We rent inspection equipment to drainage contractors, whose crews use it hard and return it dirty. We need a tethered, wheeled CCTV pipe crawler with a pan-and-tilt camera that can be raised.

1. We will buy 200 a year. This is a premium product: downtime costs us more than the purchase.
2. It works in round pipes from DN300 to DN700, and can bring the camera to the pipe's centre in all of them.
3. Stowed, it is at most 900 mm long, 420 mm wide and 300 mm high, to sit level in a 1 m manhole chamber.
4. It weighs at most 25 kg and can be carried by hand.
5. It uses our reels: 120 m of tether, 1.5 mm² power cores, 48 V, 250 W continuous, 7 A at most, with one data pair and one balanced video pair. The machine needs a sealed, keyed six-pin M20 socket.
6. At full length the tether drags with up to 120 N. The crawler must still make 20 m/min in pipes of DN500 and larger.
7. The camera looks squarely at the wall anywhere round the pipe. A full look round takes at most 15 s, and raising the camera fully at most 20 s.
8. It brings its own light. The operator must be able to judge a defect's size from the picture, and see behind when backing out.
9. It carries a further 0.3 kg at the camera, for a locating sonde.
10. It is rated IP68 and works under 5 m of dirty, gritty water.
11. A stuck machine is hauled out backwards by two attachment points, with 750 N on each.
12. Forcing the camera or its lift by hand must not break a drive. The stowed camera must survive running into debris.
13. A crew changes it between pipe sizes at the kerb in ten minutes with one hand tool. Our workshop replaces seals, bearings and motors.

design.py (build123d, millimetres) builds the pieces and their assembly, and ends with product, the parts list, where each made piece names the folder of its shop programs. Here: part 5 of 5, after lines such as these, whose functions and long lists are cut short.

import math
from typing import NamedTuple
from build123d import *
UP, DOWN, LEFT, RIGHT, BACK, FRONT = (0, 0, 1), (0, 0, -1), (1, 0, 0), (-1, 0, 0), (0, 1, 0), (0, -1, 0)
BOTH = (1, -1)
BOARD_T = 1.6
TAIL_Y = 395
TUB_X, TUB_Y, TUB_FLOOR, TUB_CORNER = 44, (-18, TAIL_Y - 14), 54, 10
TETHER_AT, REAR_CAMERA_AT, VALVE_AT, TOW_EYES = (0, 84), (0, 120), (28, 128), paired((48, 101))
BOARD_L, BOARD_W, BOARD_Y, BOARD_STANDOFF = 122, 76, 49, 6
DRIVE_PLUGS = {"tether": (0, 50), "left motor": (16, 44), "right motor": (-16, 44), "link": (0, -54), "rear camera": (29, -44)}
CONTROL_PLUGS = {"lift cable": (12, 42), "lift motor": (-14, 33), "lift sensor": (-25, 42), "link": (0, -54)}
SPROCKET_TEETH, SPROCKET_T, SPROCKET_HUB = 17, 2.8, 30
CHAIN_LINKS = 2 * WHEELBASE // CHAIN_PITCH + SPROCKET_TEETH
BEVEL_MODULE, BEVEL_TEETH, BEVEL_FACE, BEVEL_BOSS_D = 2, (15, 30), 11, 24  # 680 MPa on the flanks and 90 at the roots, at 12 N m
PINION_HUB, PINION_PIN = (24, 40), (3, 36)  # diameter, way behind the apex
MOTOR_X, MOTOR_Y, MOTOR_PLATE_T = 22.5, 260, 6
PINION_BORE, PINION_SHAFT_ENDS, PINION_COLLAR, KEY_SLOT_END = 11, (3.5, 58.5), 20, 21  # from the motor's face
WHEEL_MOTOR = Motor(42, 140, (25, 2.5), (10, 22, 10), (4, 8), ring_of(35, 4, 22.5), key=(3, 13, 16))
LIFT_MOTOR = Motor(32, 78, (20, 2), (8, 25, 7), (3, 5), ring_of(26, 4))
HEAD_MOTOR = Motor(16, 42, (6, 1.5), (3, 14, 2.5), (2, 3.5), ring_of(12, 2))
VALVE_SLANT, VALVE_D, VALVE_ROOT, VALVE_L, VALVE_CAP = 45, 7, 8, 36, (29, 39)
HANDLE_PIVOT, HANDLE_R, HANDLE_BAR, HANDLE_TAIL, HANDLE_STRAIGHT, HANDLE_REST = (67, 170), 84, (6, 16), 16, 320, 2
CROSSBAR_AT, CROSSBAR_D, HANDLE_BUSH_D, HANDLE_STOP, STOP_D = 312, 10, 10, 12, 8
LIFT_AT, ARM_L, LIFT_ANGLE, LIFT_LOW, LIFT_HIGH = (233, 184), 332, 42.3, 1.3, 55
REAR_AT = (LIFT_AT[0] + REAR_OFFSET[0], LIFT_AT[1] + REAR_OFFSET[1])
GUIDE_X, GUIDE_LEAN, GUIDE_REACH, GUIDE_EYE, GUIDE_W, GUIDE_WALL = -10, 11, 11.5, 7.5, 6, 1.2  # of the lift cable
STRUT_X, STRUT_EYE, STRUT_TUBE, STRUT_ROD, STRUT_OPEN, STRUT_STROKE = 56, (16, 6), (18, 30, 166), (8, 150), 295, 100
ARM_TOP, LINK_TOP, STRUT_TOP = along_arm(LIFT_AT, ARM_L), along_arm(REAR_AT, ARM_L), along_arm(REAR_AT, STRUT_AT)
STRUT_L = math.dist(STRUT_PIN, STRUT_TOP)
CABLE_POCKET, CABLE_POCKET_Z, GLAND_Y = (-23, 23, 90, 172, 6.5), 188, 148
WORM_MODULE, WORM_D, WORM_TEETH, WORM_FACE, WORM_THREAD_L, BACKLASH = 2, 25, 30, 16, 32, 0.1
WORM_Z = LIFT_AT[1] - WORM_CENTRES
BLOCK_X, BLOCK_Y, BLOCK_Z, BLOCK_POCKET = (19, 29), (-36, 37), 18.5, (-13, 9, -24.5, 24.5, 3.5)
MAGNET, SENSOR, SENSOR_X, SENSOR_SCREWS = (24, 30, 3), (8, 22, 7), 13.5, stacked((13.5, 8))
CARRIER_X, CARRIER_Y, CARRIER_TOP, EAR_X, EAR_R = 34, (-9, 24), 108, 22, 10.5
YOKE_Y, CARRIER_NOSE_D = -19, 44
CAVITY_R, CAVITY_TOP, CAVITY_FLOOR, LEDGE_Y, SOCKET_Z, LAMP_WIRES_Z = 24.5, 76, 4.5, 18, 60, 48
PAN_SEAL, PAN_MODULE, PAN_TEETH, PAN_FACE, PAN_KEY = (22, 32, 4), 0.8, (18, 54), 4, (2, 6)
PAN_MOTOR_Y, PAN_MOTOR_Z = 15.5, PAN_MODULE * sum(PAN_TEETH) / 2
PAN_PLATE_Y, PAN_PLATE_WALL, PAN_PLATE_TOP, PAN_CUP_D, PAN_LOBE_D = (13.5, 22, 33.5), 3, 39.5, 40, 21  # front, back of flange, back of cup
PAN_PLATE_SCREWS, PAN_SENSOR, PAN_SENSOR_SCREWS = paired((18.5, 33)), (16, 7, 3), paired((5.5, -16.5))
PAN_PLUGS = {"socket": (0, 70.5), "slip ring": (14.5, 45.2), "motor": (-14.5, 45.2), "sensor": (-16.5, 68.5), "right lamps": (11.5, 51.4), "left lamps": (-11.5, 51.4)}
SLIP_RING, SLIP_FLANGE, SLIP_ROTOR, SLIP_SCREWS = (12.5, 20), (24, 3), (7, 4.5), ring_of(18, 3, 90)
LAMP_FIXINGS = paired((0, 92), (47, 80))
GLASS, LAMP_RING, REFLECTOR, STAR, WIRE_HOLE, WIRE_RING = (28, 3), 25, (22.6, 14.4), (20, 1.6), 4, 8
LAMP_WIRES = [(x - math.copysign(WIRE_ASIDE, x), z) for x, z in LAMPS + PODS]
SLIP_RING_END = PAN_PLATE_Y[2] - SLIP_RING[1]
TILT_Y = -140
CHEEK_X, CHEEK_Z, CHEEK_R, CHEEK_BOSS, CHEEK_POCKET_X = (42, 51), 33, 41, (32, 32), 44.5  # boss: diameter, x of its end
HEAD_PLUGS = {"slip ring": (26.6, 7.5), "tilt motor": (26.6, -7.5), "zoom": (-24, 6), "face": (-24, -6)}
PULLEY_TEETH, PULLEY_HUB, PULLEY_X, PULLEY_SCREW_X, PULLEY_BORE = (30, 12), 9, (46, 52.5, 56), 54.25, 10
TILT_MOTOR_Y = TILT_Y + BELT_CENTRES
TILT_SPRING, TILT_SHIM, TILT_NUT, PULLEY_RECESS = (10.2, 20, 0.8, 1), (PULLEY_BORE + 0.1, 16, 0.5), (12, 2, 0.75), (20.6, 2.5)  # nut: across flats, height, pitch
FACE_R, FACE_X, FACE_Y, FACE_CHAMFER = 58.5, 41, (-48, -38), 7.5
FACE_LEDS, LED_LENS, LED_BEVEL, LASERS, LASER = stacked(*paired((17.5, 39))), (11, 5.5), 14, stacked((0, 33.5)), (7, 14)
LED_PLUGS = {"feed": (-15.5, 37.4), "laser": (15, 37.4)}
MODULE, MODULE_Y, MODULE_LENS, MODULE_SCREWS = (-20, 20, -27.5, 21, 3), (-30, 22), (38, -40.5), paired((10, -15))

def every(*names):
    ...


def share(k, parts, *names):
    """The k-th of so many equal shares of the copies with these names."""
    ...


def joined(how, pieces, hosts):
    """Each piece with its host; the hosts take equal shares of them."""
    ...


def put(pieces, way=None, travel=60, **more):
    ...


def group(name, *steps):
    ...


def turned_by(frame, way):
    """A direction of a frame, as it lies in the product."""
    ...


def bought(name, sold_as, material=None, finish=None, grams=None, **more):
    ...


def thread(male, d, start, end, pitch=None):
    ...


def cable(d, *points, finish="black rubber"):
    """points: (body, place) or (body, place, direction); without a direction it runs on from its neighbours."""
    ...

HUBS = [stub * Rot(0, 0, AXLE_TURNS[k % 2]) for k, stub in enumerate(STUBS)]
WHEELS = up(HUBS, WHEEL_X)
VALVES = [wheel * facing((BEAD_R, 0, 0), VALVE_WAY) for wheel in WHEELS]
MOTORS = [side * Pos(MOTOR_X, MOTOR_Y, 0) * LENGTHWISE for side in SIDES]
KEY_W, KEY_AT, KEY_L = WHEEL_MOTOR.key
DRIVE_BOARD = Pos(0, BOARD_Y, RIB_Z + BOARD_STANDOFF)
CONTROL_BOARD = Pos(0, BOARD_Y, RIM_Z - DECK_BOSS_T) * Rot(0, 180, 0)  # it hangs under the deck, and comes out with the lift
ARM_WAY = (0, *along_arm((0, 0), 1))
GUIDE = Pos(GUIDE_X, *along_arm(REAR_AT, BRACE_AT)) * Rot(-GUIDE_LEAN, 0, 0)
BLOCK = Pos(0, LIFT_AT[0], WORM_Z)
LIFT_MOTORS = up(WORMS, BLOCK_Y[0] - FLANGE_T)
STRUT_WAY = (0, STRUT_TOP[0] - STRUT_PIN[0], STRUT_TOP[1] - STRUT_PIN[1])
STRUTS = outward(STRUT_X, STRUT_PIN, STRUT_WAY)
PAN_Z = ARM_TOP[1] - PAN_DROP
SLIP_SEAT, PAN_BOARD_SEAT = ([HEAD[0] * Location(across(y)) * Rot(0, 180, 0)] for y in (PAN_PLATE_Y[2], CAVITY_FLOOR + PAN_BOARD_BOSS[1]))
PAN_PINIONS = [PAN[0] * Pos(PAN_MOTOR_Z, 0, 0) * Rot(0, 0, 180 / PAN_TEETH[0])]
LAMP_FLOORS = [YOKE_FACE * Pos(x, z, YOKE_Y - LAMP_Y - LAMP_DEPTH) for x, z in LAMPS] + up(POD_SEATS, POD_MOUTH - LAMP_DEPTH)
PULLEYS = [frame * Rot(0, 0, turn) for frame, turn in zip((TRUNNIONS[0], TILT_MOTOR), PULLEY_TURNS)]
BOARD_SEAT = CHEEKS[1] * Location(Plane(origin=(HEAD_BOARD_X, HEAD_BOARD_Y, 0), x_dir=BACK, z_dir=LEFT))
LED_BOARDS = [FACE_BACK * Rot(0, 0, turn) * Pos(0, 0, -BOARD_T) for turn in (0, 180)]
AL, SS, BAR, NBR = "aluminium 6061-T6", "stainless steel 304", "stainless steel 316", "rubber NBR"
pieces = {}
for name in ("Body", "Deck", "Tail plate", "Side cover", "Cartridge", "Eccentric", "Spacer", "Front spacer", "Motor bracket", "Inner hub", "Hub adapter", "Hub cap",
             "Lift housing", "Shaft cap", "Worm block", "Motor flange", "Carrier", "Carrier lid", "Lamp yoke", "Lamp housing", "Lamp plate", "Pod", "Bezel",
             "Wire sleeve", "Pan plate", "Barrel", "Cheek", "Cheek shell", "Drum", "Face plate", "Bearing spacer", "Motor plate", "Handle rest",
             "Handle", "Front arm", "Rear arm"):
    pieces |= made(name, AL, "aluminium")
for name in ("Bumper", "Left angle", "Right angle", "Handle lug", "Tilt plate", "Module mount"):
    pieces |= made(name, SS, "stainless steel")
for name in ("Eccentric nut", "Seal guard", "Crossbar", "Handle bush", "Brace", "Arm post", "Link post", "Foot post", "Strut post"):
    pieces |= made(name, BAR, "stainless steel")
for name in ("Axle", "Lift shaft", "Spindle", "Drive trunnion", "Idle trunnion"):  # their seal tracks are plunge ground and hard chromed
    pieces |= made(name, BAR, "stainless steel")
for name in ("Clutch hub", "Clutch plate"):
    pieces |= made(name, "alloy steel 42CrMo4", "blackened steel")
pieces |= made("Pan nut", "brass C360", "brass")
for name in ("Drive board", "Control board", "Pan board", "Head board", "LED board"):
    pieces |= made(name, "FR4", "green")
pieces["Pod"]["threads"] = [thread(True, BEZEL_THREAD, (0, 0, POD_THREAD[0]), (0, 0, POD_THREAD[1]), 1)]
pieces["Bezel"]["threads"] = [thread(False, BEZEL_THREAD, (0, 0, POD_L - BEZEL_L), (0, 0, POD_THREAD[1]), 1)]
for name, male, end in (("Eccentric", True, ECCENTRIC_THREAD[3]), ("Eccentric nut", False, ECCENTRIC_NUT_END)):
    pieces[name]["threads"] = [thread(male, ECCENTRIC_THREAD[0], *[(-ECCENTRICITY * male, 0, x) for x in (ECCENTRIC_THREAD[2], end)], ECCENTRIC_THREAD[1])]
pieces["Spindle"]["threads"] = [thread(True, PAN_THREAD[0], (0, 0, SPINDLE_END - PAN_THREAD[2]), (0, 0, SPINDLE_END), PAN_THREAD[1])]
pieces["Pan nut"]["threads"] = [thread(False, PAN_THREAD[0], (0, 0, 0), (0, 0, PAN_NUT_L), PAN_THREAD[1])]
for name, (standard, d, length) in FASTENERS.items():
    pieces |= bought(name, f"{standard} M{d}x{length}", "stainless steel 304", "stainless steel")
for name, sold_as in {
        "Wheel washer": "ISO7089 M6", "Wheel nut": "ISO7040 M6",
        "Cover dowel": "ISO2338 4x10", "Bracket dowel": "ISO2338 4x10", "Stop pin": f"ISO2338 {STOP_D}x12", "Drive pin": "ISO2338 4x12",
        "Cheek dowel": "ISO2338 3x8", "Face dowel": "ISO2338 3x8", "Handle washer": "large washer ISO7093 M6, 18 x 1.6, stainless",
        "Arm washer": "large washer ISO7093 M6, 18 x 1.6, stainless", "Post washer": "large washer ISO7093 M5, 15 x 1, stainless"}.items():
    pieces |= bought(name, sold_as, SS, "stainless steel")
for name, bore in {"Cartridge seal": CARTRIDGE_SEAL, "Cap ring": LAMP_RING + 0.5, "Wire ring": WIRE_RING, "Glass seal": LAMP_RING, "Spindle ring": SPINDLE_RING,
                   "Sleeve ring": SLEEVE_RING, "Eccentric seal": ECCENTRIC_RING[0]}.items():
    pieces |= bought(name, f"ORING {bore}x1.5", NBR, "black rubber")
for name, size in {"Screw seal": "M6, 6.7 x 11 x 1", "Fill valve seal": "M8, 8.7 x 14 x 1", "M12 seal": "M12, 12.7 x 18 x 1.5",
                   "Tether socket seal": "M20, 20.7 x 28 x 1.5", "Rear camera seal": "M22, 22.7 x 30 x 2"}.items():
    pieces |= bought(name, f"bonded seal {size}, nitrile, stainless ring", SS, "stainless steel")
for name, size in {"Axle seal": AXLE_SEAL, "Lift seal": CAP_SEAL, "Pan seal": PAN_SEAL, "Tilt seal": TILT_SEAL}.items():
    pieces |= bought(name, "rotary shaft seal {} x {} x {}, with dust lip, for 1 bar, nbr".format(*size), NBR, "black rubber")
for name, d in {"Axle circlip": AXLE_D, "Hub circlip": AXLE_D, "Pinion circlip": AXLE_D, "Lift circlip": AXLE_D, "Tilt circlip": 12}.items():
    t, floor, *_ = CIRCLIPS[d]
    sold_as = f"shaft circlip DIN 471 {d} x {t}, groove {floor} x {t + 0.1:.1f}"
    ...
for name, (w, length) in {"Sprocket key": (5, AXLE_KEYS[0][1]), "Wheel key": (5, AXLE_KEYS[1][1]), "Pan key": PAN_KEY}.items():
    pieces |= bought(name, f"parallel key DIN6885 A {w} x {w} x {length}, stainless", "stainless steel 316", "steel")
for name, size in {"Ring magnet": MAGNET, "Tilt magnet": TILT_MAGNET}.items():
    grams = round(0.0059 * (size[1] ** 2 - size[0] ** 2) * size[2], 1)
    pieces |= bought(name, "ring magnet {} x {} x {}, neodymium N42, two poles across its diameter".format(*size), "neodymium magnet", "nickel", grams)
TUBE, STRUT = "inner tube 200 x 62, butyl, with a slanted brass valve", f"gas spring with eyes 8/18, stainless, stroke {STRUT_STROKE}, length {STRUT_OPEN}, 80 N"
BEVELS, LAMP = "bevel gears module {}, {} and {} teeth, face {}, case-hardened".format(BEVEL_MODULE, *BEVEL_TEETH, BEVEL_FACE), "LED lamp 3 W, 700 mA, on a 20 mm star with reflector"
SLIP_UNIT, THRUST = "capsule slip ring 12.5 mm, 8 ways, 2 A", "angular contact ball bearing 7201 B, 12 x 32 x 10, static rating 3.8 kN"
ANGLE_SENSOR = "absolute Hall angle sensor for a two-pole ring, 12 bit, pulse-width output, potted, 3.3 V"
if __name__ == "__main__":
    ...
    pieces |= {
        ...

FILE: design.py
        **bought("Bush", "dry-running polymer bush, bore 8, outside 10, 5.5 long, collar 15", "filled pa6 with solid lubricant", "dark grey plastic", 0.4),
        **bought("Lower standoff", f"brass board pillar M3, {BOARD_STANDOFF} high, 5.5 across flats, stud 6", "brass", "brass",
                 threads=[thread(True, 3, (0, 0, 0), (0, 0, -6)), thread(False, 3, (0, 0, BOARD_STANDOFF), (0, 0, 1))]),
        **bought("Handle clip", f"spring tool clip for a {CROSSBAR_D} mm rod, stainless", "stainless spring steel 301", "stainless steel", flexible=True),
        **bought("Pinion pin", f"coiled spring pin ISO 8748, heavy duty, {PINION_PIN[0]} x {PINION_HUB[0]}, 7.6 kN in double shear", "spring steel", "blackened steel"),
        **bought("Pan spring", "pack of four nested disc springs for ball bearings, 36.6 x 20.4 x 0.5, 2.8 high when free, 440 N as fitted", "spring steel", "blackened steel"),
        **bought("Tilt spring", "disc spring DIN 2093 B 20, 20 x 10.2 x 0.8, 1.35 high when free, 630 N as fitted", "spring steel", "blackened steel"),
        **bought("Tilt shim", "shim ring DIN 988, 10 x 16 x 0.5", "spring steel", "steel"),
        **bought("Cable guide", "nylon cable clip for a 12 mm rod, with a cross eye 7.5", "PA6", "black plastic", 0.6),
        **bought("Strut nut", "flange nut M5, serrated, stainless, DIN 6923", SS, "stainless steel", 2.1, threads=[thread(False, 5, (0, 0, 0), (0, 0, 5))]),
        **bought("Sprocket", f"sprocket 05B-1, {SPROCKET_TEETH} teeth, bore 15, keyway 5", "steel C45", "steel"),
        **bought("Chain", f"roller chain 05B-1, simplex, {CHAIN_LINKS} pitches", "steel", "steel", 146),
        **bought("Bevel wheel", f"{BEVELS}: wheel, bore 15, keyway 5", "case-hardening steel 16MnCr5", "steel"),
        **bought("Pinion key", f"parallel key DIN6885 A {KEY_W} x {KEY_W} x {KEY_L}", "steel C45", "steel"),
        **bought("Bevel pinion", f"{BEVELS}: pinion, bore {PINION_BORE}, with a cross hole {PINION_PIN[0]}", "case-hardening steel 16MnCr5", "steel"),
        **bought("Tilt pulley", f"timing pulley HTD 3M, 30 teeth, 5 mm belt, one flange, bore {PULLEY_BORE}, recessed {PULLEY_RECESS[0]} x {PULLEY_RECESS[1]}", "steel C45", "steel"),
        **bought("Motor pulley", "timing pulley HTD 3M, 12 teeth, 5 mm belt, one flange, bore 3", "aluminium 6061", "aluminium", threads=[thread(False, 2.5, (PULLEY_HUB / 2, 0, PULLEY_SCREW_X), (1.5, 0, PULLEY_SCREW_X))]),
        **bought("Tilt belt", "timing belt round-tooth 3 mm, 5 wide, endless, 234 long, 78 teeth", "rubber", "black rubber", 3, flexible=True),
        **bought("Tyre", "pneumatic tyre 200 x 62 for a 4 inch rim, block tread, 75 kg", "rubber", "#26282c rubber", 480),
        **bought("Inner tube", TUBE, "rubber", "black rubber", 110, flexible=True),
        **bought("Valve stem", TUBE, "brass", "brass", 6, threads=[thread(True, VALVE_D, (0, 0, VALVE_CAP[0] - 2), (0, 0, VALVE_L), 0.8)]),
        **bought("Valve cap", "tyre valve cap, hexagonal", "brass", "nickel", 3, threads=[thread(False, VALVE_D, (0, 0, VALVE_CAP[0]), (0, 0, VALVE_L), 0.8)]),
        **bought("Strut tube", STRUT, "stainless steel 316", "stainless steel", 110), **bought("Strut rod", STRUT, "stainless steel 316", "chrome", 70),
        **bought("Tether socket", "sealed bulkhead connector M20, 6 pins, keyed, 60 V, 10 A, IP68", "stainless steel 316", "stainless steel", 85, threads=[thread(True, 20, (0, 0, 0), (0, 0, -18), 1.5)]),
        **bought("Head socket", "sealed bulkhead connector M12, 8 pins, keyed, 30 V, 2 A, IP68, with a lead and PH plug", "stainless steel 316", "stainless steel", 14,
                 threads=[thread(True, 12, (0, 0, 0), (0, 0, -7), 1.5), thread(True, 12, (0, 0, 3), (0, 0, 10), 1)]),
        **bought("Head plug", "cable plug M12, 8 sockets, straight, 30 V, 2 A, IP68", "brass", "nickel", 18, threads=[thread(False, 12, (0, 0, 0), (0, 0, 7), 1)]),
        **bought("Rear camera", "bulkhead camera M22, 1080p, 12 V, 2 W, IP68, with its own LEDs", "stainless steel 316", "stainless steel", 70, threads=[thread(True, 22, (0, 0, 0), (0, 0, -20), 1.5)]),
        **bought("Fill valve", "tank valve M8 with sealing cap", "brass", "nickel", 11, threads=[thread(True, 8, (0, 0, 0), (0, 0, -5))]),
        **bought("Tow eye", "eye bolt DIN580 M8, 140 kg, stainless A2", SS, "stainless steel", 47, threads=[thread(True, 8, (0, 0, 0), (0, 0, -13))]),
        **bought("Cable gland", "brass cable gland M12 x 1.5, cable 3 to 6.5 mm, IP68", "brass", "nickel", 15, threads=[thread(True, 12, (0, 0, 0), (0, 0, -6), 1.5)]),
        **bought("Desiccant", "silica gel cartridge 10 g, self-adhesive", "PC", "white plastic", 12),
        **bought("Head desiccant", "silica gel cartridge 3 g, self-adhesive", "PC", "white plastic", 4),
        **bought("Lift sensor", ANGLE_SENSOR, "PA6", "black plastic", 2), **bought("Pan sensor", ANGLE_SENSOR, "PA6", "black plastic", 1),
        **bought("Slip ring", SLIP_UNIT, "PA6", "black plastic", 12), **bought("Slip ring rotor", SLIP_UNIT, "PA6", "black plastic", 2),
        **bought("Lamp LED", LAMP, "aluminium", "#f2eec8 plastic", 1.5), **bought("Lamp reflector", LAMP, "aluminium", "chrome", 4),
        **bought("Lamp glass", "toughened glass disc 28 x 3", "glass", "clear", 4.6), **bought("Lens window", "sapphire glass disc 52 x 4", "glass", "clear", 34),
        **bought("LED lens", "LED lens 11 x 5.5, 60 degrees", "glass", "clear", 1.2), **bought("Laser", "laser module 7 x 14, 3.3 V, 1 mW, with sealed window", "brass", "#2a52c4 plastic", 3),
        **bought("Zoom module", "10x zoom camera module, 1/2.8 inch, 12 V, 4 W", "PC", "black plastic", 150,
                 threads=[thread(False, 2, (x, y, MODULE[2]), (x, y, MODULE[2] + 4)) for x, y in MODULE_SCREWS]),
        **bought("Potting", "polyurethane potting resin", "resin", "black plastic", 3)}

    WHEEL_NAMES = ["left front wheel", "left rear wheel", "right front wheel", "right rear wheel"]
    SIDE_NAMES, OUT = ["left", "right"], [LEFT, RIGHT]
    bodies = {"frame": ["Body-1"]}
    for k, name in enumerate(WHEEL_NAMES):
        bodies[name] = share(k, 4, "Axle", "Axle bearing inner", "V-ring", "Sprocket key", "Wheel key", "Sprocket", "Axle circlip", "Inner hub", "Inner tyre", "Hub circlip", "Hub adapter", "Drive pin", "Rim half",
                             "Tyre", "Inner tube", "Valve stem", "Valve cap", "Wheel bolt", "Wheel washer", "Wheel nut", "Hub cap", "Hub screw")
        bodies[name] += [f"Spacer-{k + 1}", f"Bearing spacer-{k + 1}"] + share(k // 2, 2, "Bevel wheel" if k % 2 else "Front spacer")
    for k, side in enumerate(SIDE_NAMES):
        bodies[f"{side} pinion"] = share(k, 2, "Wheel motor shaft", "Pinion key", "Pinion shaft", "Pinion bearing inner", "Pinion circlip", "Bevel pinion", "Pinion pin") + [f"Bearing spacer-{k + 5}"]
        bodies[f"{side} strut tube"], bodies[f"{side} strut rod"] = share(k, 2, "Strut tube"), share(k, 2, "Strut rod")
    bodies |= {
        "handle": every("Handle", "Crossbar", "Crossbar screw"),
        "worm": every("Worm", "Worm set screw", "Worm bearing inner", "Lift motor shaft"),
        "front arms": every("Lift shaft", "Lift key", "Worm wheel", "Clutch hub", "Clutch plate", "Clutch spring", "Clutch nut", "Lift bearing inner", "Lift circlip",
                            "Front arm", "Arm washer", "Arm screw") + ["Ring magnet-1"] + every("Bush")[:2],
        "rear arms": every("Rear arm", "Brace", "Cable guide", "Brace screw", "Strut nut") + every("Bush")[2:] + share(1, 2, "Strut post", "Strut post screw") + every("Post washer")[8:],
        "carrier": every("Carrier", "Arm post", "Link post", "Arm post screw", "Link post screw", "Pan seal", "Pan bearing outer", "Pan retaining ring", "Pan plate", "Pan plate screw",
                         "Pan sensor", "Pan sensor screw", "Pan board", "Pan board screw",
                         "Slip ring", "Slip ring screw", "Carrier lid", "Lid seal", "Lid screw", "Head socket", "Head plug", "Lamp yoke", "Potting", "Yoke screw", "Wire ring",
                         "Wire sleeve", "Sleeve ring", "Lamp housing", "Lamp plate", "Lamp plate screw", "Pod", "Bezel", "Lamp fixing screw", "Lamp LED", "Lamp reflector", "Lamp glass", "Glass seal")
        + every("Post washer")[:4] + share(0, 2, "Head motor", "Head motor screw") + share(1, 2, "Fill valve", "Fill valve seal", "M12 seal"),
        "pan pinion": every("Pan pinion", "Pinion set screw") + ["Head motor shaft-1"],
        "barrel": every("Spindle", "Spindle ring", "Spindle screw", "Pan key", "Pan spring", "Pan gear", "Pan nut", "Pan bearing inner", "Pan spacer", "Slip ring rotor",
                        "Barrel", "Barrel seal", "Head desiccant",
                        "Cheek", "Cheek dowel", "Cheek screw", "Cheek shell", "Shell seal", "Shell screw", "Shell tip screw", "Tilt seal", "Tilt bearing outer", "Tilt belt",
                        "Tilt plate", "Tilt plate screw", "Head board", "Head board screw") + share(1, 2, "Head motor", "Head motor screw", "Ring magnet"),
        "motor pulley": ["Motor pulley-1", "Pulley set screw-1", "Head motor shaft-2"],
        "drum": every("Drum", "Drive trunnion", "Idle trunnion", "Tilt bearing inner", "Tilt circlip", "Tilt pulley", "Face plate", "Face seal", "Face dowel", "Face screw", "Lens window",
                      "LED lens", "Laser", "LED board", "LED board screw", "Module mount", "Mount screw", "Zoom module", "Module screw", "Tilt spring", "Tilt shim", "Tilt nut", "Tilt magnet")}

    CARTRIDGES = ["Eccentric-1", "Cartridge-1", "Eccentric-2", "Cartridge-2"]
    joins = [
        # The bearings' inner rings are a transition fit; shoulders, spacers and circlips hold them along their shafts
        *joined("press", every("Axle bearing outer"), CARTRIDGES), *joined("press", every("Axle bearing inner"), every("Axle")),
        *joined("press", every("Axle seal"), CARTRIDGES), *joined("press", every("Seal guard"), CARTRIDGES), *joined("press", every("V-ring"), every("Axle")),
        *joined("press", every("Lift bearing outer"), every("Lift housing")), *joined("press", every("Lift bearing inner"), every("Lift shaft")),
        *joined("press", every("Lift seal"), every("Shaft cap")), *joined("press", every("Worm bearing outer"), every("Worm block")), *joined("press", every("Worm bearing inner"), every("Worm")),
        *joined("press", every("Pinion bearing outer"), every("Motor bracket")), *joined("press", every("Pinion bearing inner"), every("Pinion shaft")),
        *joined("press", every("Pinion pin"), every("Pinion shaft")), *joined("press", every("Drive pin"), every("Hub adapter")),
        *joined("press", ["Pan bearing outer-1", "Pan seal-1"], every("Carrier")), ["Pan bearing inner-1", "Spindle-1", "press"],  # the rear one slides under the pan nut
        *joined("press", every("Tilt bearing outer"), every("Cheek")), *joined("press", every("Tilt seal"), every("Cheek")),
        *joined("press", every("Tilt bearing inner"), every("Drive trunnion", "Idle trunnion")),
        *joined("press", every("Drive trunnion", "Idle trunnion", "Face dowel"), every("Drum")),  # the trunnions with retaining compound, which also seals them
        *joined("press", every("Cover dowel"), every("Body")), *joined("press", every("Bracket dowel"), every("Motor bracket")), *joined("press", every("Cheek dowel"), every("Barrel")),
        *joined("press", every("Stop pin"), every("Handle lug")), *joined("press", every("Bush"), every("Front arm", "Rear arm", "Rear arm")),
        *joined("overmould", every("Inner tyre"), every("Inner hub")),
        *joined("glue", every("Valve stem"), every("Inner tube")),  # the tube is sold with its valve vulcanised in
        *joined("glue", every("Lens window", "LED lens", "Laser"), every("Face plate")), *joined("glue", every("Lamp LED"), every("Lamp housing", "Lamp housing", "Pod")),
        ["Ring magnet-1", "Clutch hub-1", "glue"], ["Desiccant-1", "Body-1", "glue"], ["Potting-1", "Lamp yoke-1", "glue"], ["Wire sleeve-1", "Potting-1", "glue"],
        ["Slip ring rotor-1", "Spindle-1", "glue"],  # a dab of silicone, which lets it be drawn out and leaves the gas way open
        ["Ring magnet-2", "Pan nut-1", "glue"], ["Tilt magnet-1", "Idle trunnion-1", "glue"], ["Head desiccant-1", "Barrel-1", "glue"],
        ["Cable guide-1", "Brace-1", "clamp"]]

    def hinge(name, on, at, axis, moves=None, **more):
        return {"name": name, "type": "hinge", "on": on, "moves": moves or name, "at": list(at), "axis": list(axis), **more}

    def head(x, y, z):
        return x, ARM_TOP[0] + y, PAN_Z + z

    def drum(x, y, z):
        return head(x, TILT_Y + y, z)

    STRUT_AXIS = list(Vector(STRUT_WAY).normalized())
    joints = [hinge(name, "frame", wheel.position, LEFT) for name, wheel in zip(WHEEL_NAMES, WHEELS)]
    joints += [
        hinge("lift", "frame", (0, *LIFT_AT), RIGHT, "front arms", range=[round(limit - LIFT_ANGLE, 1) for limit in (LIFT_LOW, LIFT_HIGH)]),
        hinge("worm", "frame", BLOCK.position, BACK),
        hinge("rear arms", "frame", (0, *REAR_AT), RIGHT),
        hinge("carrier", "front arms", (0, *ARM_TOP), LEFT),
        hinge("pan", "carrier", head(0, 0, 0), BACK, "barrel"),
        hinge("pan pinion", "carrier", head(0, 0, PAN_MOTOR_Z), BACK),
        hinge("tilt", "barrel", drum(0, 0, 0), RIGHT, "drum", range=[-100, 100]),
        hinge("motor pulley", "barrel", head(0, TILT_MOTOR_Y, 0), RIGHT),
        hinge("handle", "frame", (0, *HANDLE_PIVOT), LEFT, range=[0, 90], holds_by=["Handle clip-1", "Crossbar-1"])]
    loops = [{"between": ["rear arms", "carrier"], "at": [0, *LINK_TOP], "axis": list(LEFT)}]
    couples = [
        {"follows": "worm", "drive": "lift", "ratio": WORM_TEETH, "between": ["Worm-1", "Worm wheel-1"]},
        {"follows": "pan pinion", "drive": "pan", "ratio": -PAN_TEETH[1] / PAN_TEETH[0], "between": ["Pan pinion-1", "Pan gear-1"]},
        {"follows": "motor pulley", "drive": "tilt", "between": ["Motor pulley-1", "Tilt pulley-1"], "belt": "Tilt belt-1"}]
    drives = [
        {"joint": "lift", "by": ["Lift motor-1", "Lift motor shaft-1"], "rated": 19, "peak": 30, "speed": 4},
        {"joint": "pan", "by": ["Head motor-1", "Head motor shaft-1"], "rated": 1.1, "peak": 1.6, "speed": 30},
        {"joint": "tilt", "by": ["Head motor-2", "Head motor shaft-2"], "rated": 0.7, "peak": 1.3, "speed": 36}]
    for k, (side, way) in enumerate(zip(SIDE_NAMES, BOTH)):
        n = k + 1
        joints += [
            hinge(f"{side} pinion", "frame", MOTORS[k].position, BACK),
            hinge(f"{side} strut tube", "frame", STRUTS[k].position, LEFT),
            {"name": f"{side} strut rod", "type": "slide", "on": f"{side} strut tube", "moves": f"{side} strut rod", "at": [way * STRUT_X, *STRUT_TOP], "axis": STRUT_AXIS,
             "range": [round(STRUT_OPEN - STRUT_STROKE - STRUT_L, 1), round(STRUT_OPEN - STRUT_L, 1)]}]
        loops.append({"between": [f"{side} strut rod", "rear arms"], "at": [way * STRUT_X, *STRUT_TOP], "axis": list(LEFT)})
        couples += [
            {"follows": f"{side} pinion", "drive": f"{side} rear wheel", "ratio": way * BEVEL_TEETH[1] / BEVEL_TEETH[0], "between": [f"Bevel pinion-{n}", f"Bevel wheel-{n}"]},
            {"follows": f"{side} front wheel", "drive": f"{side} rear wheel", "between": share(k, 2, "Sprocket"), "belt": f"Chain-{n}"}]
        drives.append({"joint": f"{side} rear wheel", "by": [f"Wheel motor-{n}", f"Wheel motor shaft-{n}"], "rated": 12, "peak": 22, "speed": 288})

    def axle_steps(k):
        """A cartridge, filled from the outside."""
        out, n = OUT[k // 2], k + 1
        return [
            put([CARTRIDGES[k]]), put(share(2 * k, 8, "Axle bearing outer", "Axle bearing inner"), out), put([f"Bearing spacer-{n}"], out),
            put(share(2 * k + 1, 8, "Axle bearing outer", "Axle bearing inner"), out), put([f"Bore circlip-{n}"], out),
            put([f"Axle seal-{2 * k + 1}"], out), put([f"Axle seal-{2 * k + 2}"], out), put([f"Seal guard-{n}"], out), put([f"Axle-{n}"], out, 90), put([f"V-ring-{n}"], out)]

    def module_steps(k):
        """A drive module, built on its side cover."""
        out, inward, n, side = OUT[k], OUT[1 - k], k + 1, SIDE_NAMES[k]
        front, rear = (f"{WHEEL_NAMES[axle]} cartridge" for axle in (2 * k, 2 * k + 1))
        steps = [
            put([f"Side cover-{n}"]), group(front, *axle_steps(2 * k), put([f"Eccentric seal-{n}"], out, 80)), put([f"@{front}"], inward, 90), put([f"Eccentric nut-{n}"], out, 80),
            put([f"Cartridge seal-{n}"], out), group(rear, *axle_steps(2 * k + 1)), put([f"@{rear}"], out), put(share(k, 2, "Cartridge screw"), inward)]
        for axle in (2 * k, 2 * k + 1):
            steps += [
                put([f"Spacer-{axle + 1}"], inward), put(share(axle, 4, "Sprocket key"), turned_by(HUBS[axle], LEFT), 30), put(share(axle, 4, "Sprocket"), inward),
                put(share(k, 2, "Bevel wheel" if axle % 2 else "Front spacer"), inward), put(share(axle, 4, "Axle circlip"), inward)]
        return steps + [
            put([f"Chain-{n}"], in_place="opened"),
            group(f"{side} motor", put([f"Motor bracket-{n}"]), put(share(k, 2, "Bracket dowel"), out), put([f"Chain guide-{n}"], out),
                  group(f"{side} pinion", put([f"Pinion shaft-{n}"]),
                        put(share(2 * k + 1, 4, "Pinion bearing outer", "Pinion bearing inner"), FRONT), put([f"Bearing spacer-{k + 5}"], FRONT),
                        put(share(2 * k, 4, "Pinion bearing outer", "Pinion bearing inner"), FRONT), put([f"Pinion circlip-{n}"], FRONT)),
                  put([f"@{side} pinion"], FRONT, 80), put([f"Bevel pinion-{n}"], BACK), put([f"Pinion pin-{n}"], turned_by(MOTORS[k], LEFT)),
                  group(f"{side} gear motor", put(share(k, 2, "Wheel motor", "Wheel motor shaft")), put([f"Motor plate-{n}"], BACK), put(share(k, 2, "Wheel motor screw"), BACK),
                        put([f"Pinion key-{n}"], path=[[2 * v for v in turned_by(MOTORS[k], LEFT)], [0, 30, 0]])),
                  put([f"@{side} gear motor"], FRONT), put(share(k, 2, "Motor plate screw"), BACK)),
            put([f"@{side} motor"], inward, 80), put(share(k, 2, "Screw seal"), out), put(share(k, 2, "Bracket screw"), out)]

    def wheel_steps(k):
        out, inward, n, name = OUT[k // 2], OUT[1 - k // 2], k + 1, WHEEL_NAMES[k]
        return [
            put([f"Wheel key-{n}"], turned_by(HUBS[k], LEFT), 30),
            group(f"{name} inner", put([f"Inner hub-{n}"]), put([f"Inner tyre-{n}"], inward)),  # the tyre is moulded on, not pushed on
            put([f"@{name} inner"], out, 90), put([f"Hub circlip-{n}"], out),
            group(name, put([f"Tyre-{n}"]), put([f"Inner tube-{n}"], in_place="threaded"),  # tucked into the tyre with its valve on it
                  put([f"Rim half-{2 * k + 1}"], inward), put([f"Rim half-{2 * k + 2}"], out),
                  *[put([f"{part}-{n}"], turned_by(VALVES[k], UP)) for part in ("Valve stem", "Valve cap")], put([f"Hub adapter-{n}"], inward), put(share(k, 4, "Drive pin"), inward),
                  put(share(k, 4, "Wheel bolt"), inward), put(share(k, 4, "Wheel washer"), out), put(share(k, 4, "Wheel nut"), out)),
            put([f"@{name}"], out, 90), put([f"Hub cap-{n}"], out), put([f"Hub screw-{n}"], out)]

    def from_each_side(*names, travel=60, inside=False):
        return [put(share(k, 2, name), OUT[k != inside], travel) for name in names for k in (0, 1)]

    def pairs_from_each_side(*pairs):
        return [put([pair[k]], OUT[k]) for pair in pairs for k in (0, 1)]

    lift_steps = [
        put(every("Lift housing")),
        group("worm wheel", put(every("Clutch hub")), put(["Ring magnet-1"], LEFT),  # its slip is set on the bench, with a torque wrench, and the nut is locked
              *[put(every(name), RIGHT) for name in ("Worm wheel", "Clutch plate", "Clutch spring", "Clutch nut")]), put(["@worm wheel"], DOWN),
        group("lift shaft", put(every("Lift shaft")), put(every("Lift key"), ARM_WAY, 30)), put(["@lift shaft"], LEFT, 120),
        *[put(share(k, 2, "Lift bearing outer", "Lift bearing inner"), OUT[k]) for k in (0, 1)], *from_each_side("Lift circlip"),
        *[step for k in (0, 1) for step in (
            group(f"{SIDE_NAMES[k]} cap", put(share(k, 2, "Shaft cap")), put(share(k, 2, "Lift seal"), OUT[1 - k]), put(share(k, 2, "Cap ring"), OUT[1 - k])),
            put([f"@{SIDE_NAMES[k]} cap"], OUT[k]))], *from_each_side("Cap screw"),
        group("worm drive", put(every("Worm block")),
              group("worm", put(every("Worm")), *[put(share(k, 2, "Worm bearing outer", "Worm bearing inner"), (FRONT, BACK)[k]) for k in (0, 1)]), put(["@worm"], FRONT, 70),
              put(every("Worm shim"), FRONT),
              group("lift motor", put(every("Lift motor", "Lift motor shaft")), put(every("Motor flange"), BACK), put(every("Lift motor screw"), BACK)), put(["@lift motor"], FRONT),
              put(every("Flange screw"), FRONT, 100), put(every("Worm set screw"), DOWN), put(every("Lift sensor"), UP), put(every("Sensor screw"), UP)),
        put(["@worm drive"], DOWN), put(every("Block screw"), DOWN), put(["M12 seal-1"], UP), put(every("Cable gland"), UP), put(every("Housing seal"), DOWN)]

    def lamp_steps(*lamps):
        """Each LED is soldered to the wires that hang from the yoke."""
        return [step for k in lamps for step in (put(share(k, 4, "Lamp LED", "Lamp reflector"), FRONT), put(share(k, 4, "Glass seal"), FRONT), put(share(k, 4, "Lamp glass"), FRONT))]

    fixings = every("Lamp fixing screw")
    yoke_steps = [
        put(every("Lamp yoke")), put(every("Wire sleeve"), BACK), put(every("Potting"), in_place="poured"), put(every("Sleeve ring"), BACK), put(every("Wire ring"), FRONT),
        put(every("Lamp housing"), FRONT), put(fixings[:len(LAMP_FIXINGS)], BACK), *lamp_steps(0, 1), put(every("Lamp plate"), FRONT), put(every("Lamp plate screw"), FRONT)]
    drum_steps = [
        put(every("Drum")), put(every("Drive trunnion"), LEFT), put(every("Idle trunnion"), RIGHT), put(every("Face dowel"), FRONT), put(every("Face seal"), FRONT),
        group("face", put(every("Face plate")), put(every("Lens window"), BACK), put(every("LED lens", "Laser"), FRONT), put(every("LED board"), BACK), put(every("LED board screw"), BACK),
              put(every("Module mount"), BACK), put(every("Mount screw"), BACK), put(every("Zoom module"), BACK, 80), put(every("Module screw"), DOWN, path=[[0, 0, -5], [0, 40, 0]])),
        put(["@face"], FRONT, 80), put(every("Face screw"), FRONT)]
    cheek_steps = [
        [put([f"Cheek-{k + 1}"]), put([f"Tilt seal-{k + 1}"], OUT[k]), put(share(k, 2, "Tilt bearing outer", "Tilt bearing inner"), OUT[k])] for k in (0, 1)]
    carrier_steps = [
        put(every("Carrier")), put(share(0, 2, "Pan bearing outer", "Pan bearing inner"), BACK), put(every("Pan retaining ring"), BACK), put(every("Pan seal"), FRONT),
        group("lamps", *yoke_steps), put(["@lamps"], FRONT), put(every("Yoke screw"), FRONT),
        group("barrel", put(every("Barrel")), put(every("Spindle ring"), BACK), put(every("Spindle"), BACK), put(every("Spindle screw"), BACK), *from_each_side("Cheek dowel")),
        put(["@barrel"], FRONT, 80), put(["Pan key-1"], path=[[0, 0, 2], [0, 70, 0]]), *[put([name], BACK) for name in ("Pan spacer-1", "Pan spring-1", "Pan gear-1")],
        put(["Pan key-2"], path=[[0, 0, 2], [0, 60, 0]]), put(["Pan spacer-2"], BACK), put(share(1, 2, "Pan bearing outer", "Pan bearing inner"), BACK),
        put(every("Pan nut"), BACK), put(["Ring magnet-2"], BACK),
        group("pan drive", put(every("Pan plate")), put(share(0, 2, "Head motor", "Head motor shaft"), BACK), put(share(0, 2, "Head motor screw"), FRONT), put(every("Pan pinion"), FRONT),
              put(every("Pinion set screw"), turned_by(PAN_PINIONS[0], LEFT), 30), put(every("Pan sensor"), BACK), put(every("Pan sensor screw"), BACK)),
        put(["@pan drive"], BACK), put(every("Pan plate screw"), BACK),
        put(every("Slip ring", "Slip ring rotor"), BACK),  # its plug goes ahead, through the spindle into the barrel, which is still open on both sides
        *[put(every(name), BACK) for name in ("Slip ring screw", "Pan board", "Pan board screw")],
        group("lid", put(every("Carrier lid")), put(share(1, 2, "M12 seal", "Fill valve seal"), BACK), put(["Head socket-1", "Fill valve-2"], BACK), put(every("Lid seal"), FRONT)),
        put(["@lid"], BACK), put(every("Lid screw"), BACK)]  # all six leads are plugged into the pan board before the lid is seated
    camera_steps = [
        put(every("Head desiccant"), RIGHT, 80), *from_each_side("Barrel seal"), group("drive cheek", *cheek_steps[0]), put(["@drive cheek"], LEFT), put(share(0, 2, "Cheek screw"), LEFT),
        group("tilt motor", put(share(1, 2, "Head motor", "Head motor shaft")), put(every("Tilt plate"), LEFT), put(share(1, 2, "Head motor screw"), LEFT)), put(["@tilt motor"], LEFT),
        group("drum", *drum_steps), put(["@drum"], RIGHT, 120), group("idle cheek", *cheek_steps[1]), put(["@idle cheek"], RIGHT), put(share(1, 2, "Cheek screw"), RIGHT),
        *from_each_side("Tilt circlip"), *[put(every(name), RIGHT) for name in ("Tilt magnet", "Head board", "Head board screw")],  # its four leads are plugged in from outside
        *[put(every(name), LEFT) for name in ("Tilt plate screw", "Tilt pulley", "Tilt spring", "Tilt shim")], *[put([nut], LEFT) for nut in every("Tilt nut")],
        *[put(every(name), LEFT) for name in ("Tilt belt", "Motor pulley")],
        put(every("Pulley set screw"), turned_by(PULLEYS[1], LEFT), 40), *from_each_side("Shell seal", "Cheek shell", "Shell screw", "Shell tip screw")]
    head_steps = [
        *carrier_steps, *camera_steps, put(every("Pod"), FRONT), put(fixings[len(LAMP_FIXINGS):], BACK), *lamp_steps(2, 3), put(every("Bezel"), FRONT), *from_each_side("Arm post", "Link post")]
    deck_steps = [  # the lift's three leads are plugged in here; the deck then has only the link lead to the hull
        put(every("Deck")), group("lift drive", *lift_steps), put(["@lift drive"], UP), put(every("Housing screw"), UP, 90), put(every("Control board"), DOWN), put(share(1, 2, "Board screw"), DOWN)]
    handle_steps = [
        put(every("Handle")), put(every("Crossbar"), UP), *from_each_side("Crossbar screw"), *from_each_side("Handle bush", travel=30, inside=True),
        *[step for k in (0, 1) for step in (
            group(f"{SIDE_NAMES[k]} lug", put(share(k, 2, "Handle lug")), put(share(k, 2, "Stop pin"), OUT[k])), put([f"@{SIDE_NAMES[k]} lug"], OUT[1 - k], 30))]]
    arm_steps = [
        step for k in (0, 1) for step in (
            group(f"{SIDE_NAMES[k]} rear arm", put(share(k, 2, "Rear arm")), put(every("Bush")[2 + k::2], OUT[1 - k])),
            group(f"{SIDE_NAMES[k]} front arm", put(share(k, 2, "Front arm")), put([f"Bush-{k + 1}"], OUT[1 - k])))]
    washers, strut_posts, strut_screws = every("Post washer"), every("Strut post"), every("Strut post screw")
    order = [
        put(every("Body")), *[put(every(name), UP, 120) for name in ("Lower standoff", "Desiccant")],
        put(every("Drive board"), UP, 120), put(share(0, 2, "Board screw"), UP, 120),
        group("tail", put(every("Tail plate")), put(every("Tether socket seal", "Rear camera seal") + ["Fill valve seal-1"], BACK),
              *[put([name], BACK) for name in ("Tether socket-1", "Rear camera-1", "Fill valve-1")], put(every("Tow eye"), BACK), put(every("Tail seal"), FRONT)),
        put(["@tail"], BACK), put(every("Tail screw"), BACK), *from_each_side("Cover dowel", "Cover seal"),
        *[step for k in (0, 1) for step in (group(f"{SIDE_NAMES[k]} drive", *module_steps(k)), put([f"@{SIDE_NAMES[k]} drive"], OUT[k], 100))],
        *from_each_side("Cover screw"),  # tether, wheel motors and rear camera are now plugged into the drive board, from above
        put(every("Deck seal"), UP), group("deck", *deck_steps), put(["@deck"], UP),
        *[put(every(name), UP) for name in ("Deck screw", "Handle rest", "Rest screw", "Handle clip", "Clip screw")],
        *arm_steps, *from_each_side("Foot post"), put(["@left rear arm"], LEFT), group("head", *head_steps), put(["@head"], RIGHT, 200), put(["@right rear arm"], RIGHT),
        *pairs_from_each_side(washers[2:4], washers[4:6]), *from_each_side("Link post screw", "Foot post screw"),
        group("brace", put(every("Brace")), put(every("Cable guide"), RIGHT)), put(["@brace"], UP), *from_each_side("Brace screw"),
        *pairs_from_each_side(strut_posts[:2], strut_posts[2:]), *[put(share(k, 2, "Strut tube", "Strut rod"), OUT[k]) for k in (0, 1)],
        *pairs_from_each_side(washers[6:8], washers[8:], strut_screws[:2], strut_screws[2:]), *from_each_side("Strut nut", travel=20, inside=True),
        *[put([f"@{side} front arm"], way) for side, way in zip(SIDE_NAMES, OUT)], *pairs_from_each_side(washers[:2]), *from_each_side("Arm post screw", "Arm washer", "Arm screw"),
        put(every("Head plug"), BACK, 15),
        group("handle", *handle_steps), put(["@handle"], UP, 320), *from_each_side("Lug screw", "Handle washer", "Handle screw"),
        put(every("Left angle", "Right angle"), FRONT), put(every("Angle screw"), FRONT), put(every("Bumper"), DOWN, 30), put(every("Bumper screw"), UP),
        *[step for k in range(4) for step in wheel_steps(k)]]

    # Electrics
    # 48 V, 7 A: from the reel, behind its stop button, by the tether socket to the drive board's 7 A fuse. It feeds both wheel bridges (1.9 A rated, 3.6 A peak each)
    # and, by the link lead, the control board (1.3 A at 48 V, 2.2 A at 29); the processor reads the bridges' shunts and the bus, and holds the sum of all to 6.8 A.
    # At that current 120 m of 1.5 mm2 tether leave 29 V; the control board's converters run down to 20 V, the drive board's module to 17 V.
    # Each leg of a wheel bridge has a half-bridge driver, with 0.5 us of dead time.
    # Lift 12 V, 5 A: a converter on the control board, for the lift bridge alone: 1.5 A rated, 2.0 A at the bridge's limit.
    # Head 12 V, 5 A: a second converter there. Load 2.1 A, 2.5 A with both bridges at their limits: four lamps 0.9, pan and tilt 0.25 (0.43) each, zoom module 0.33,
    # face LEDs 0.2, regulators 0.2.
    # Drive 12 V, 0.6 A: a module on the drive board. Load 0.35 A: rear camera 0.17, gate drivers, line driver and regulator 0.18.
    # 3.3 V, 0.1 A: a regulator on the drive, the control, the pan and the head board, for processors, encoders, sensors and lasers.
    # Wheel motors with their encoders, rear camera, video switch and balanced line driver: drive board. The tether has pairs for power, video and RS485.
    # Lift motor, lift sensor, the hull's pressure sensor and inclinometer: control board.
    # Lift cable: 12 V on two pairs, RS485, and video with its own return, by the head socket to the pan board.
    # Pan motor with its encoder, pan sensor, lamps (two strings of two, each on a 0.67 A driver of its own), slip ring and the head's pressure sensor: pan board.
    # Tilt motor with its encoder, tilt sensor, and through the idle trunnion zoom module, face LEDs and lasers: head board.
    # Lift, pan and tilt each have an absolute sensor on the output, so a cut supply or a slipped clutch loses nothing.
    # The worm holds the lift, so there are no brakes; the drive board shorts the wheel motors when the bus falls silent.
    def plugged(body, board, spot, high):
        """The end of a lead: down through its upright plug, to the board."""
        return [(body, tuple((board * Pos(*spot, BOARD_T + z)).position), turned_by(board, DOWN)) for z in (high, 0)]

    def slid_in(body, board, spot, way, z=BOARD_T + 1.5):
        """The end of a lead whose plug lies flat on the board, and enters this way."""
        return [(body, tuple((board * Pos(*spot, z) * Pos(-back * Vector(way))).position), turned_by(board, way)) for back in (4, 0)]

    def backward(points):
        return [(body, spot, tuple(-v for v in way)) for body, spot, way in points[::-1]]

    def on(body, origin, *points):
        """points: x, y, z, and a direction where it matters."""
        return [(body, origin(x, y, z), *way) for x, y, z, *way in points]

    def hull(*points):
        return on("frame", lambda *spot: spot, *points)

    MINI_FIT, MICRO_FIT, XH, PH, SH = 24, 17.5, 10, 8, 6.3  # heights as mated
    LOWER = {name: plugged("frame", DRIVE_BOARD, spot, {"tether": MINI_FIT, "link": XH, "rear camera": XH}.get(name, MICRO_FIT)) for name, spot in DRIVE_PLUGS.items()}
    UPPER = {name: plugged("frame", CONTROL_BOARD, spot, XH) for name, spot in CONTROL_PLUGS.items()}
    CARRIED = {name: plugged("carrier", PAN_BOARD_SEAT[0], spot, PH if name == "socket" else SH) for name, spot in PAN_PLUGS.items()}
    IN_CHEEK = {name: slid_in("barrel", BOARD_SEAT, spot, RIGHT if spot[0] > 0 else LEFT) for name, spot in HEAD_PLUGS.items()}
    ON_FACE = [{name: slid_in("drum", board, spot, BACK, -1.5) for name, spot in LED_PLUGS.items()} for board in LED_BOARDS]
    cables = [
        cable(6, ("frame", (0, GLAND_Y, CABLE_POCKET_Z + 15), UP), ("frame", (0, GLAND_Y, CABLE_POCKET_Z + 45), UP), ("rear arms", (-12, 176, 300)), ("rear arms", (-24, 150, 356)),
              ("rear arms", tuple((GUIDE * Pos(0, 0, GUIDE_REACH)).position), turned_by(GUIDE, FRONT)), *on("carrier", head, (0, 63, SOCKET_Z, FRONT), (0, 53, SOCKET_Z, FRONT))),
        cable(4, *hull((0, GLAND_Y, CABLE_POCKET_Z + 15, DOWN), (0, GLAND_Y, 182, DOWN), (-19.5, GLAND_Y, 153, DOWN), (-21, 128, 128), (-15, 105, 121, FRONT)), *UPPER["lift cable"]),
        cable(4, *hull((0, TAIL_Y - 2.5, TETHER_AT[1], FRONT), (0, TUB_Y[1] - 2, TETHER_AT[1], FRONT), (-12, 358, 105), (-24, 330, 125, FRONT), (-24, 160, 125, FRONT), (-7, 112, 117)), *LOWER["tether"]),
        cable(3, *hull((0, TAIL_Y - 4, REAR_CAMERA_AT[1], FRONT), (0, TUB_Y[1] - 3, REAR_CAMERA_AT[1], FRONT), (24, 335, 125, FRONT), (24, 130, 125, FRONT), (29, 30, 102)), *LOWER["rear camera"]),
        *[cable(4, *hull((way * MOTOR_X, MOTOR_Y - WHEEL_MOTOR.length, 108, FRONT), (way * 19, 108, 106)), *LOWER[f"{side} motor"]) for way, side in zip(BOTH, SIDE_NAMES)],
        cable(3, *hull((0, LIFT_MOTORS[0].position.Y - LIFT_MOTOR.length, 130, FRONT), (9, 95, 124)), *UPPER["lift motor"]),
        cable(2, *hull((SENSOR_X, LIFT_AT[0] - SENSOR[1] / 2, WORM_Z + BLOCK_Z + 4, FRONT), (SENSOR_X, 200, 165, FRONT), (19, 175, 161), (23, 150, 146), (25, 104, 128, FRONT)), *UPPER["lift sensor"]),
        cable(4, *backward(LOWER["link"]), *hull((0, 12, 94, BACK), (0, 58, 94, BACK), (0, 71.5, 107.5, UP), (0, 58, 121, FRONT), (0, 12, 121, FRONT)), *UPPER["link"]),  # 130 to spare, to lift the deck
        cable(1.2, *on("carrier", head, (0, CARRIER_Y[1] - 1.5, SOCKET_Z, FRONT), (5, 17.5, SOCKET_Z, LEFT), (15, 18, SOCKET_Z, LEFT), (20.3, 20, 65.3, UP), (15, 22, 70.5, RIGHT), (5, 22, 70.5, RIGHT)),
              *CARRIED["socket"]),
        cable(1.5, *on("carrier", head, (-4, PAN_PLATE_Y[2] + SLIP_FLANGE[1], 2, (-0.3, 0.5, 1)), (-9.5, 38, 14), (-11, 31, 29), (-9, 25.5, 39.5), (-12.5, 20.5, 44.5)), *CARRIED["slip ring"]),
        cable(1.2, *on("carrier", head, (3, PAN_MOTOR_Y + HEAD_MOTOR.length - 4, PAN_MOTOR_Z + 7, (0.2, -1, 0.5)), (4, 45, PAN_MOTOR_Z + 8.9, FRONT), (6, 28, 40), (12, 21, 44.5)), *CARRIED["motor"]),
        cable(1, *on("carrier", head, (PAN_SENSOR[0] / 2, 35, PAN_SENSOR_SCREWS[0][1], (1, 0, 0.5)), (17, 35.5, 0, UP), (10.7, 32, 21), (10.7, 28, 34), (8, 24, 43), (14, 20.5, 55), (16.5, 20.5, 64, UP)),
              *CARRIED["sensor"]),
        *[cable(1.2, *backward(CARRIED[f"{SIDE_NAMES[x < 0]} lamps"]),
                *on("carrier", head, (math.copysign(6.3, x), 20, 50.5, (-x, 0, 0)), *[(x / 70, y, LAMP_WIRES_Z + (z - LAMP_WIRES_Z) / 50, FRONT) for y in (14, 2, -11.3)],
                    *[(f * x, y, LAMP_WIRES_Z + f * (z - LAMP_WIRES_Z), (x, 0, z - LAMP_WIRES_Z)) for f, y in ((0.15, -14.9), (0.88, -13.8))], (x, YOKE_Y, z, FRONT),
                    (x, floor.position.Y - ARM_TOP[0] - STAR[1], z, FRONT))) for (x, z), floor in zip(LAMP_WIRES, LAMP_FLOORS)],
        cable(2.5, *on("barrel", head, (0, SLIP_RING_END - 4.7, 0, FRONT), (0, -38, 0, FRONT), (-14, -52, -3.5, RIGHT), (-41, -53, -3.5, RIGHT), (-51, -62, -6.5, (-0.2, -1, -0.2))), *IN_CHEEK["slip ring"]),
        cable(2, *on("barrel", head, (CHEEK_X[0] - HEAD_MOTOR.length, TILT_MOTOR_Y, 3.5, RIGHT), (-42, TILT_MOTOR_Y, 3.5, RIGHT), (-51, -63, 6.5, (-0.2, -1, 0.2))), *IN_CHEEK["tilt motor"]),
        cable(1.5, *on("drum", drum, (MODULE[0], 0, -1.8, RIGHT)), *on("barrel", drum, (-46, 0, -1.8, RIGHT), (-52, 6, -4.3)), *IN_CHEEK["zoom"]),
        *[cable(1.2, *backward(IN_CHEEK["face"]), *on("barrel", drum, (-52, 6, 4.3), (-46, 0, 1 + way, LEFT)),
                *on("drum", drum, (-27, 0, 1 + way, LEFT), (-22, -5, 2 * way + 1, (0, -1, 0.4 * way)), *spots), *board["feed"])
          for way, board, spots in zip(BOTH, ON_FACE, ([(-22, -25, 14), (-19, -33, 27)], [(-22, -20, -19), (-21, -26, -27.5), (-14, -29, -30.5, LEFT), (10, -33.5, -30.3, LEFT)]))],
        *[cable(0.8, *on("drum", drum, (0, FACE_Y[0] + 0.3 + LASER[1], z, BACK), (way * 3.5, -31, z - 1.8 * way, (way, 0, -0.4 * way)), (way * 11.5, -33.8, way * 30.2, (way, -0.3, 0))), *board["laser"])
          for way, (x, z), board in zip(BOTH, LASERS, ON_FACE)]]

    product = {
        "name": "CCTV pipe inspection crawler",
        "yearly": 200,
        "pieces": pieces,
        "bodies": bodies,
        "joins": joins,
        "joints": joints,
        "stops": [{"joint": "handle", "at": 0, "between": ["Crossbar-1", "Handle rest-1"]}, {"joint": "handle", "at": 90, "between": ["Handle-1", "Stop pin-1"]}],
        "bends": [["Handle clip-1", "Crossbar-1"]],
        "loops": loops,
        "couples": couples,
        "rolls": {"along": list(FRONT), "wheels": [[name, f"Tyre-{k + 1}"] for k, name in enumerate(WHEEL_NAMES)]},
        "drives": drives,
        "tools": [{"on": "Face plate-1", "at": list(drum(0, FACE_Y[0], 0)), "payload_kg": 0.3}],  # the camera is its load; this is room for a sonde
        "cables": cables,
        "order": order,
        "show": [
            {"move": {"lift": -40}, "seconds": 1.2}, {"light": True, "seconds": 0.3}, {"move": {"roll": 400}, "seconds": 1.5}, {"move": {"lift": 8}, "seconds": 1.2},
            {"move": {"tilt": 85}, "seconds": 0.8}, {"move": {"pan": 360}, "seconds": 1.6, "steady": True}, {"move": {"tilt": 0, "lift": 0}, "seconds": 0.8}],
        "spec": {
            "grams": 25000,
            "volts": 48, "watts": 250, "ip": 68,
            "loads": [{"on": "Tow eye-1", "newtons": 750, "way": list(BACK)}, {"on": "Tow eye-2", "newtons": 750, "way": list(BACK)}]}}
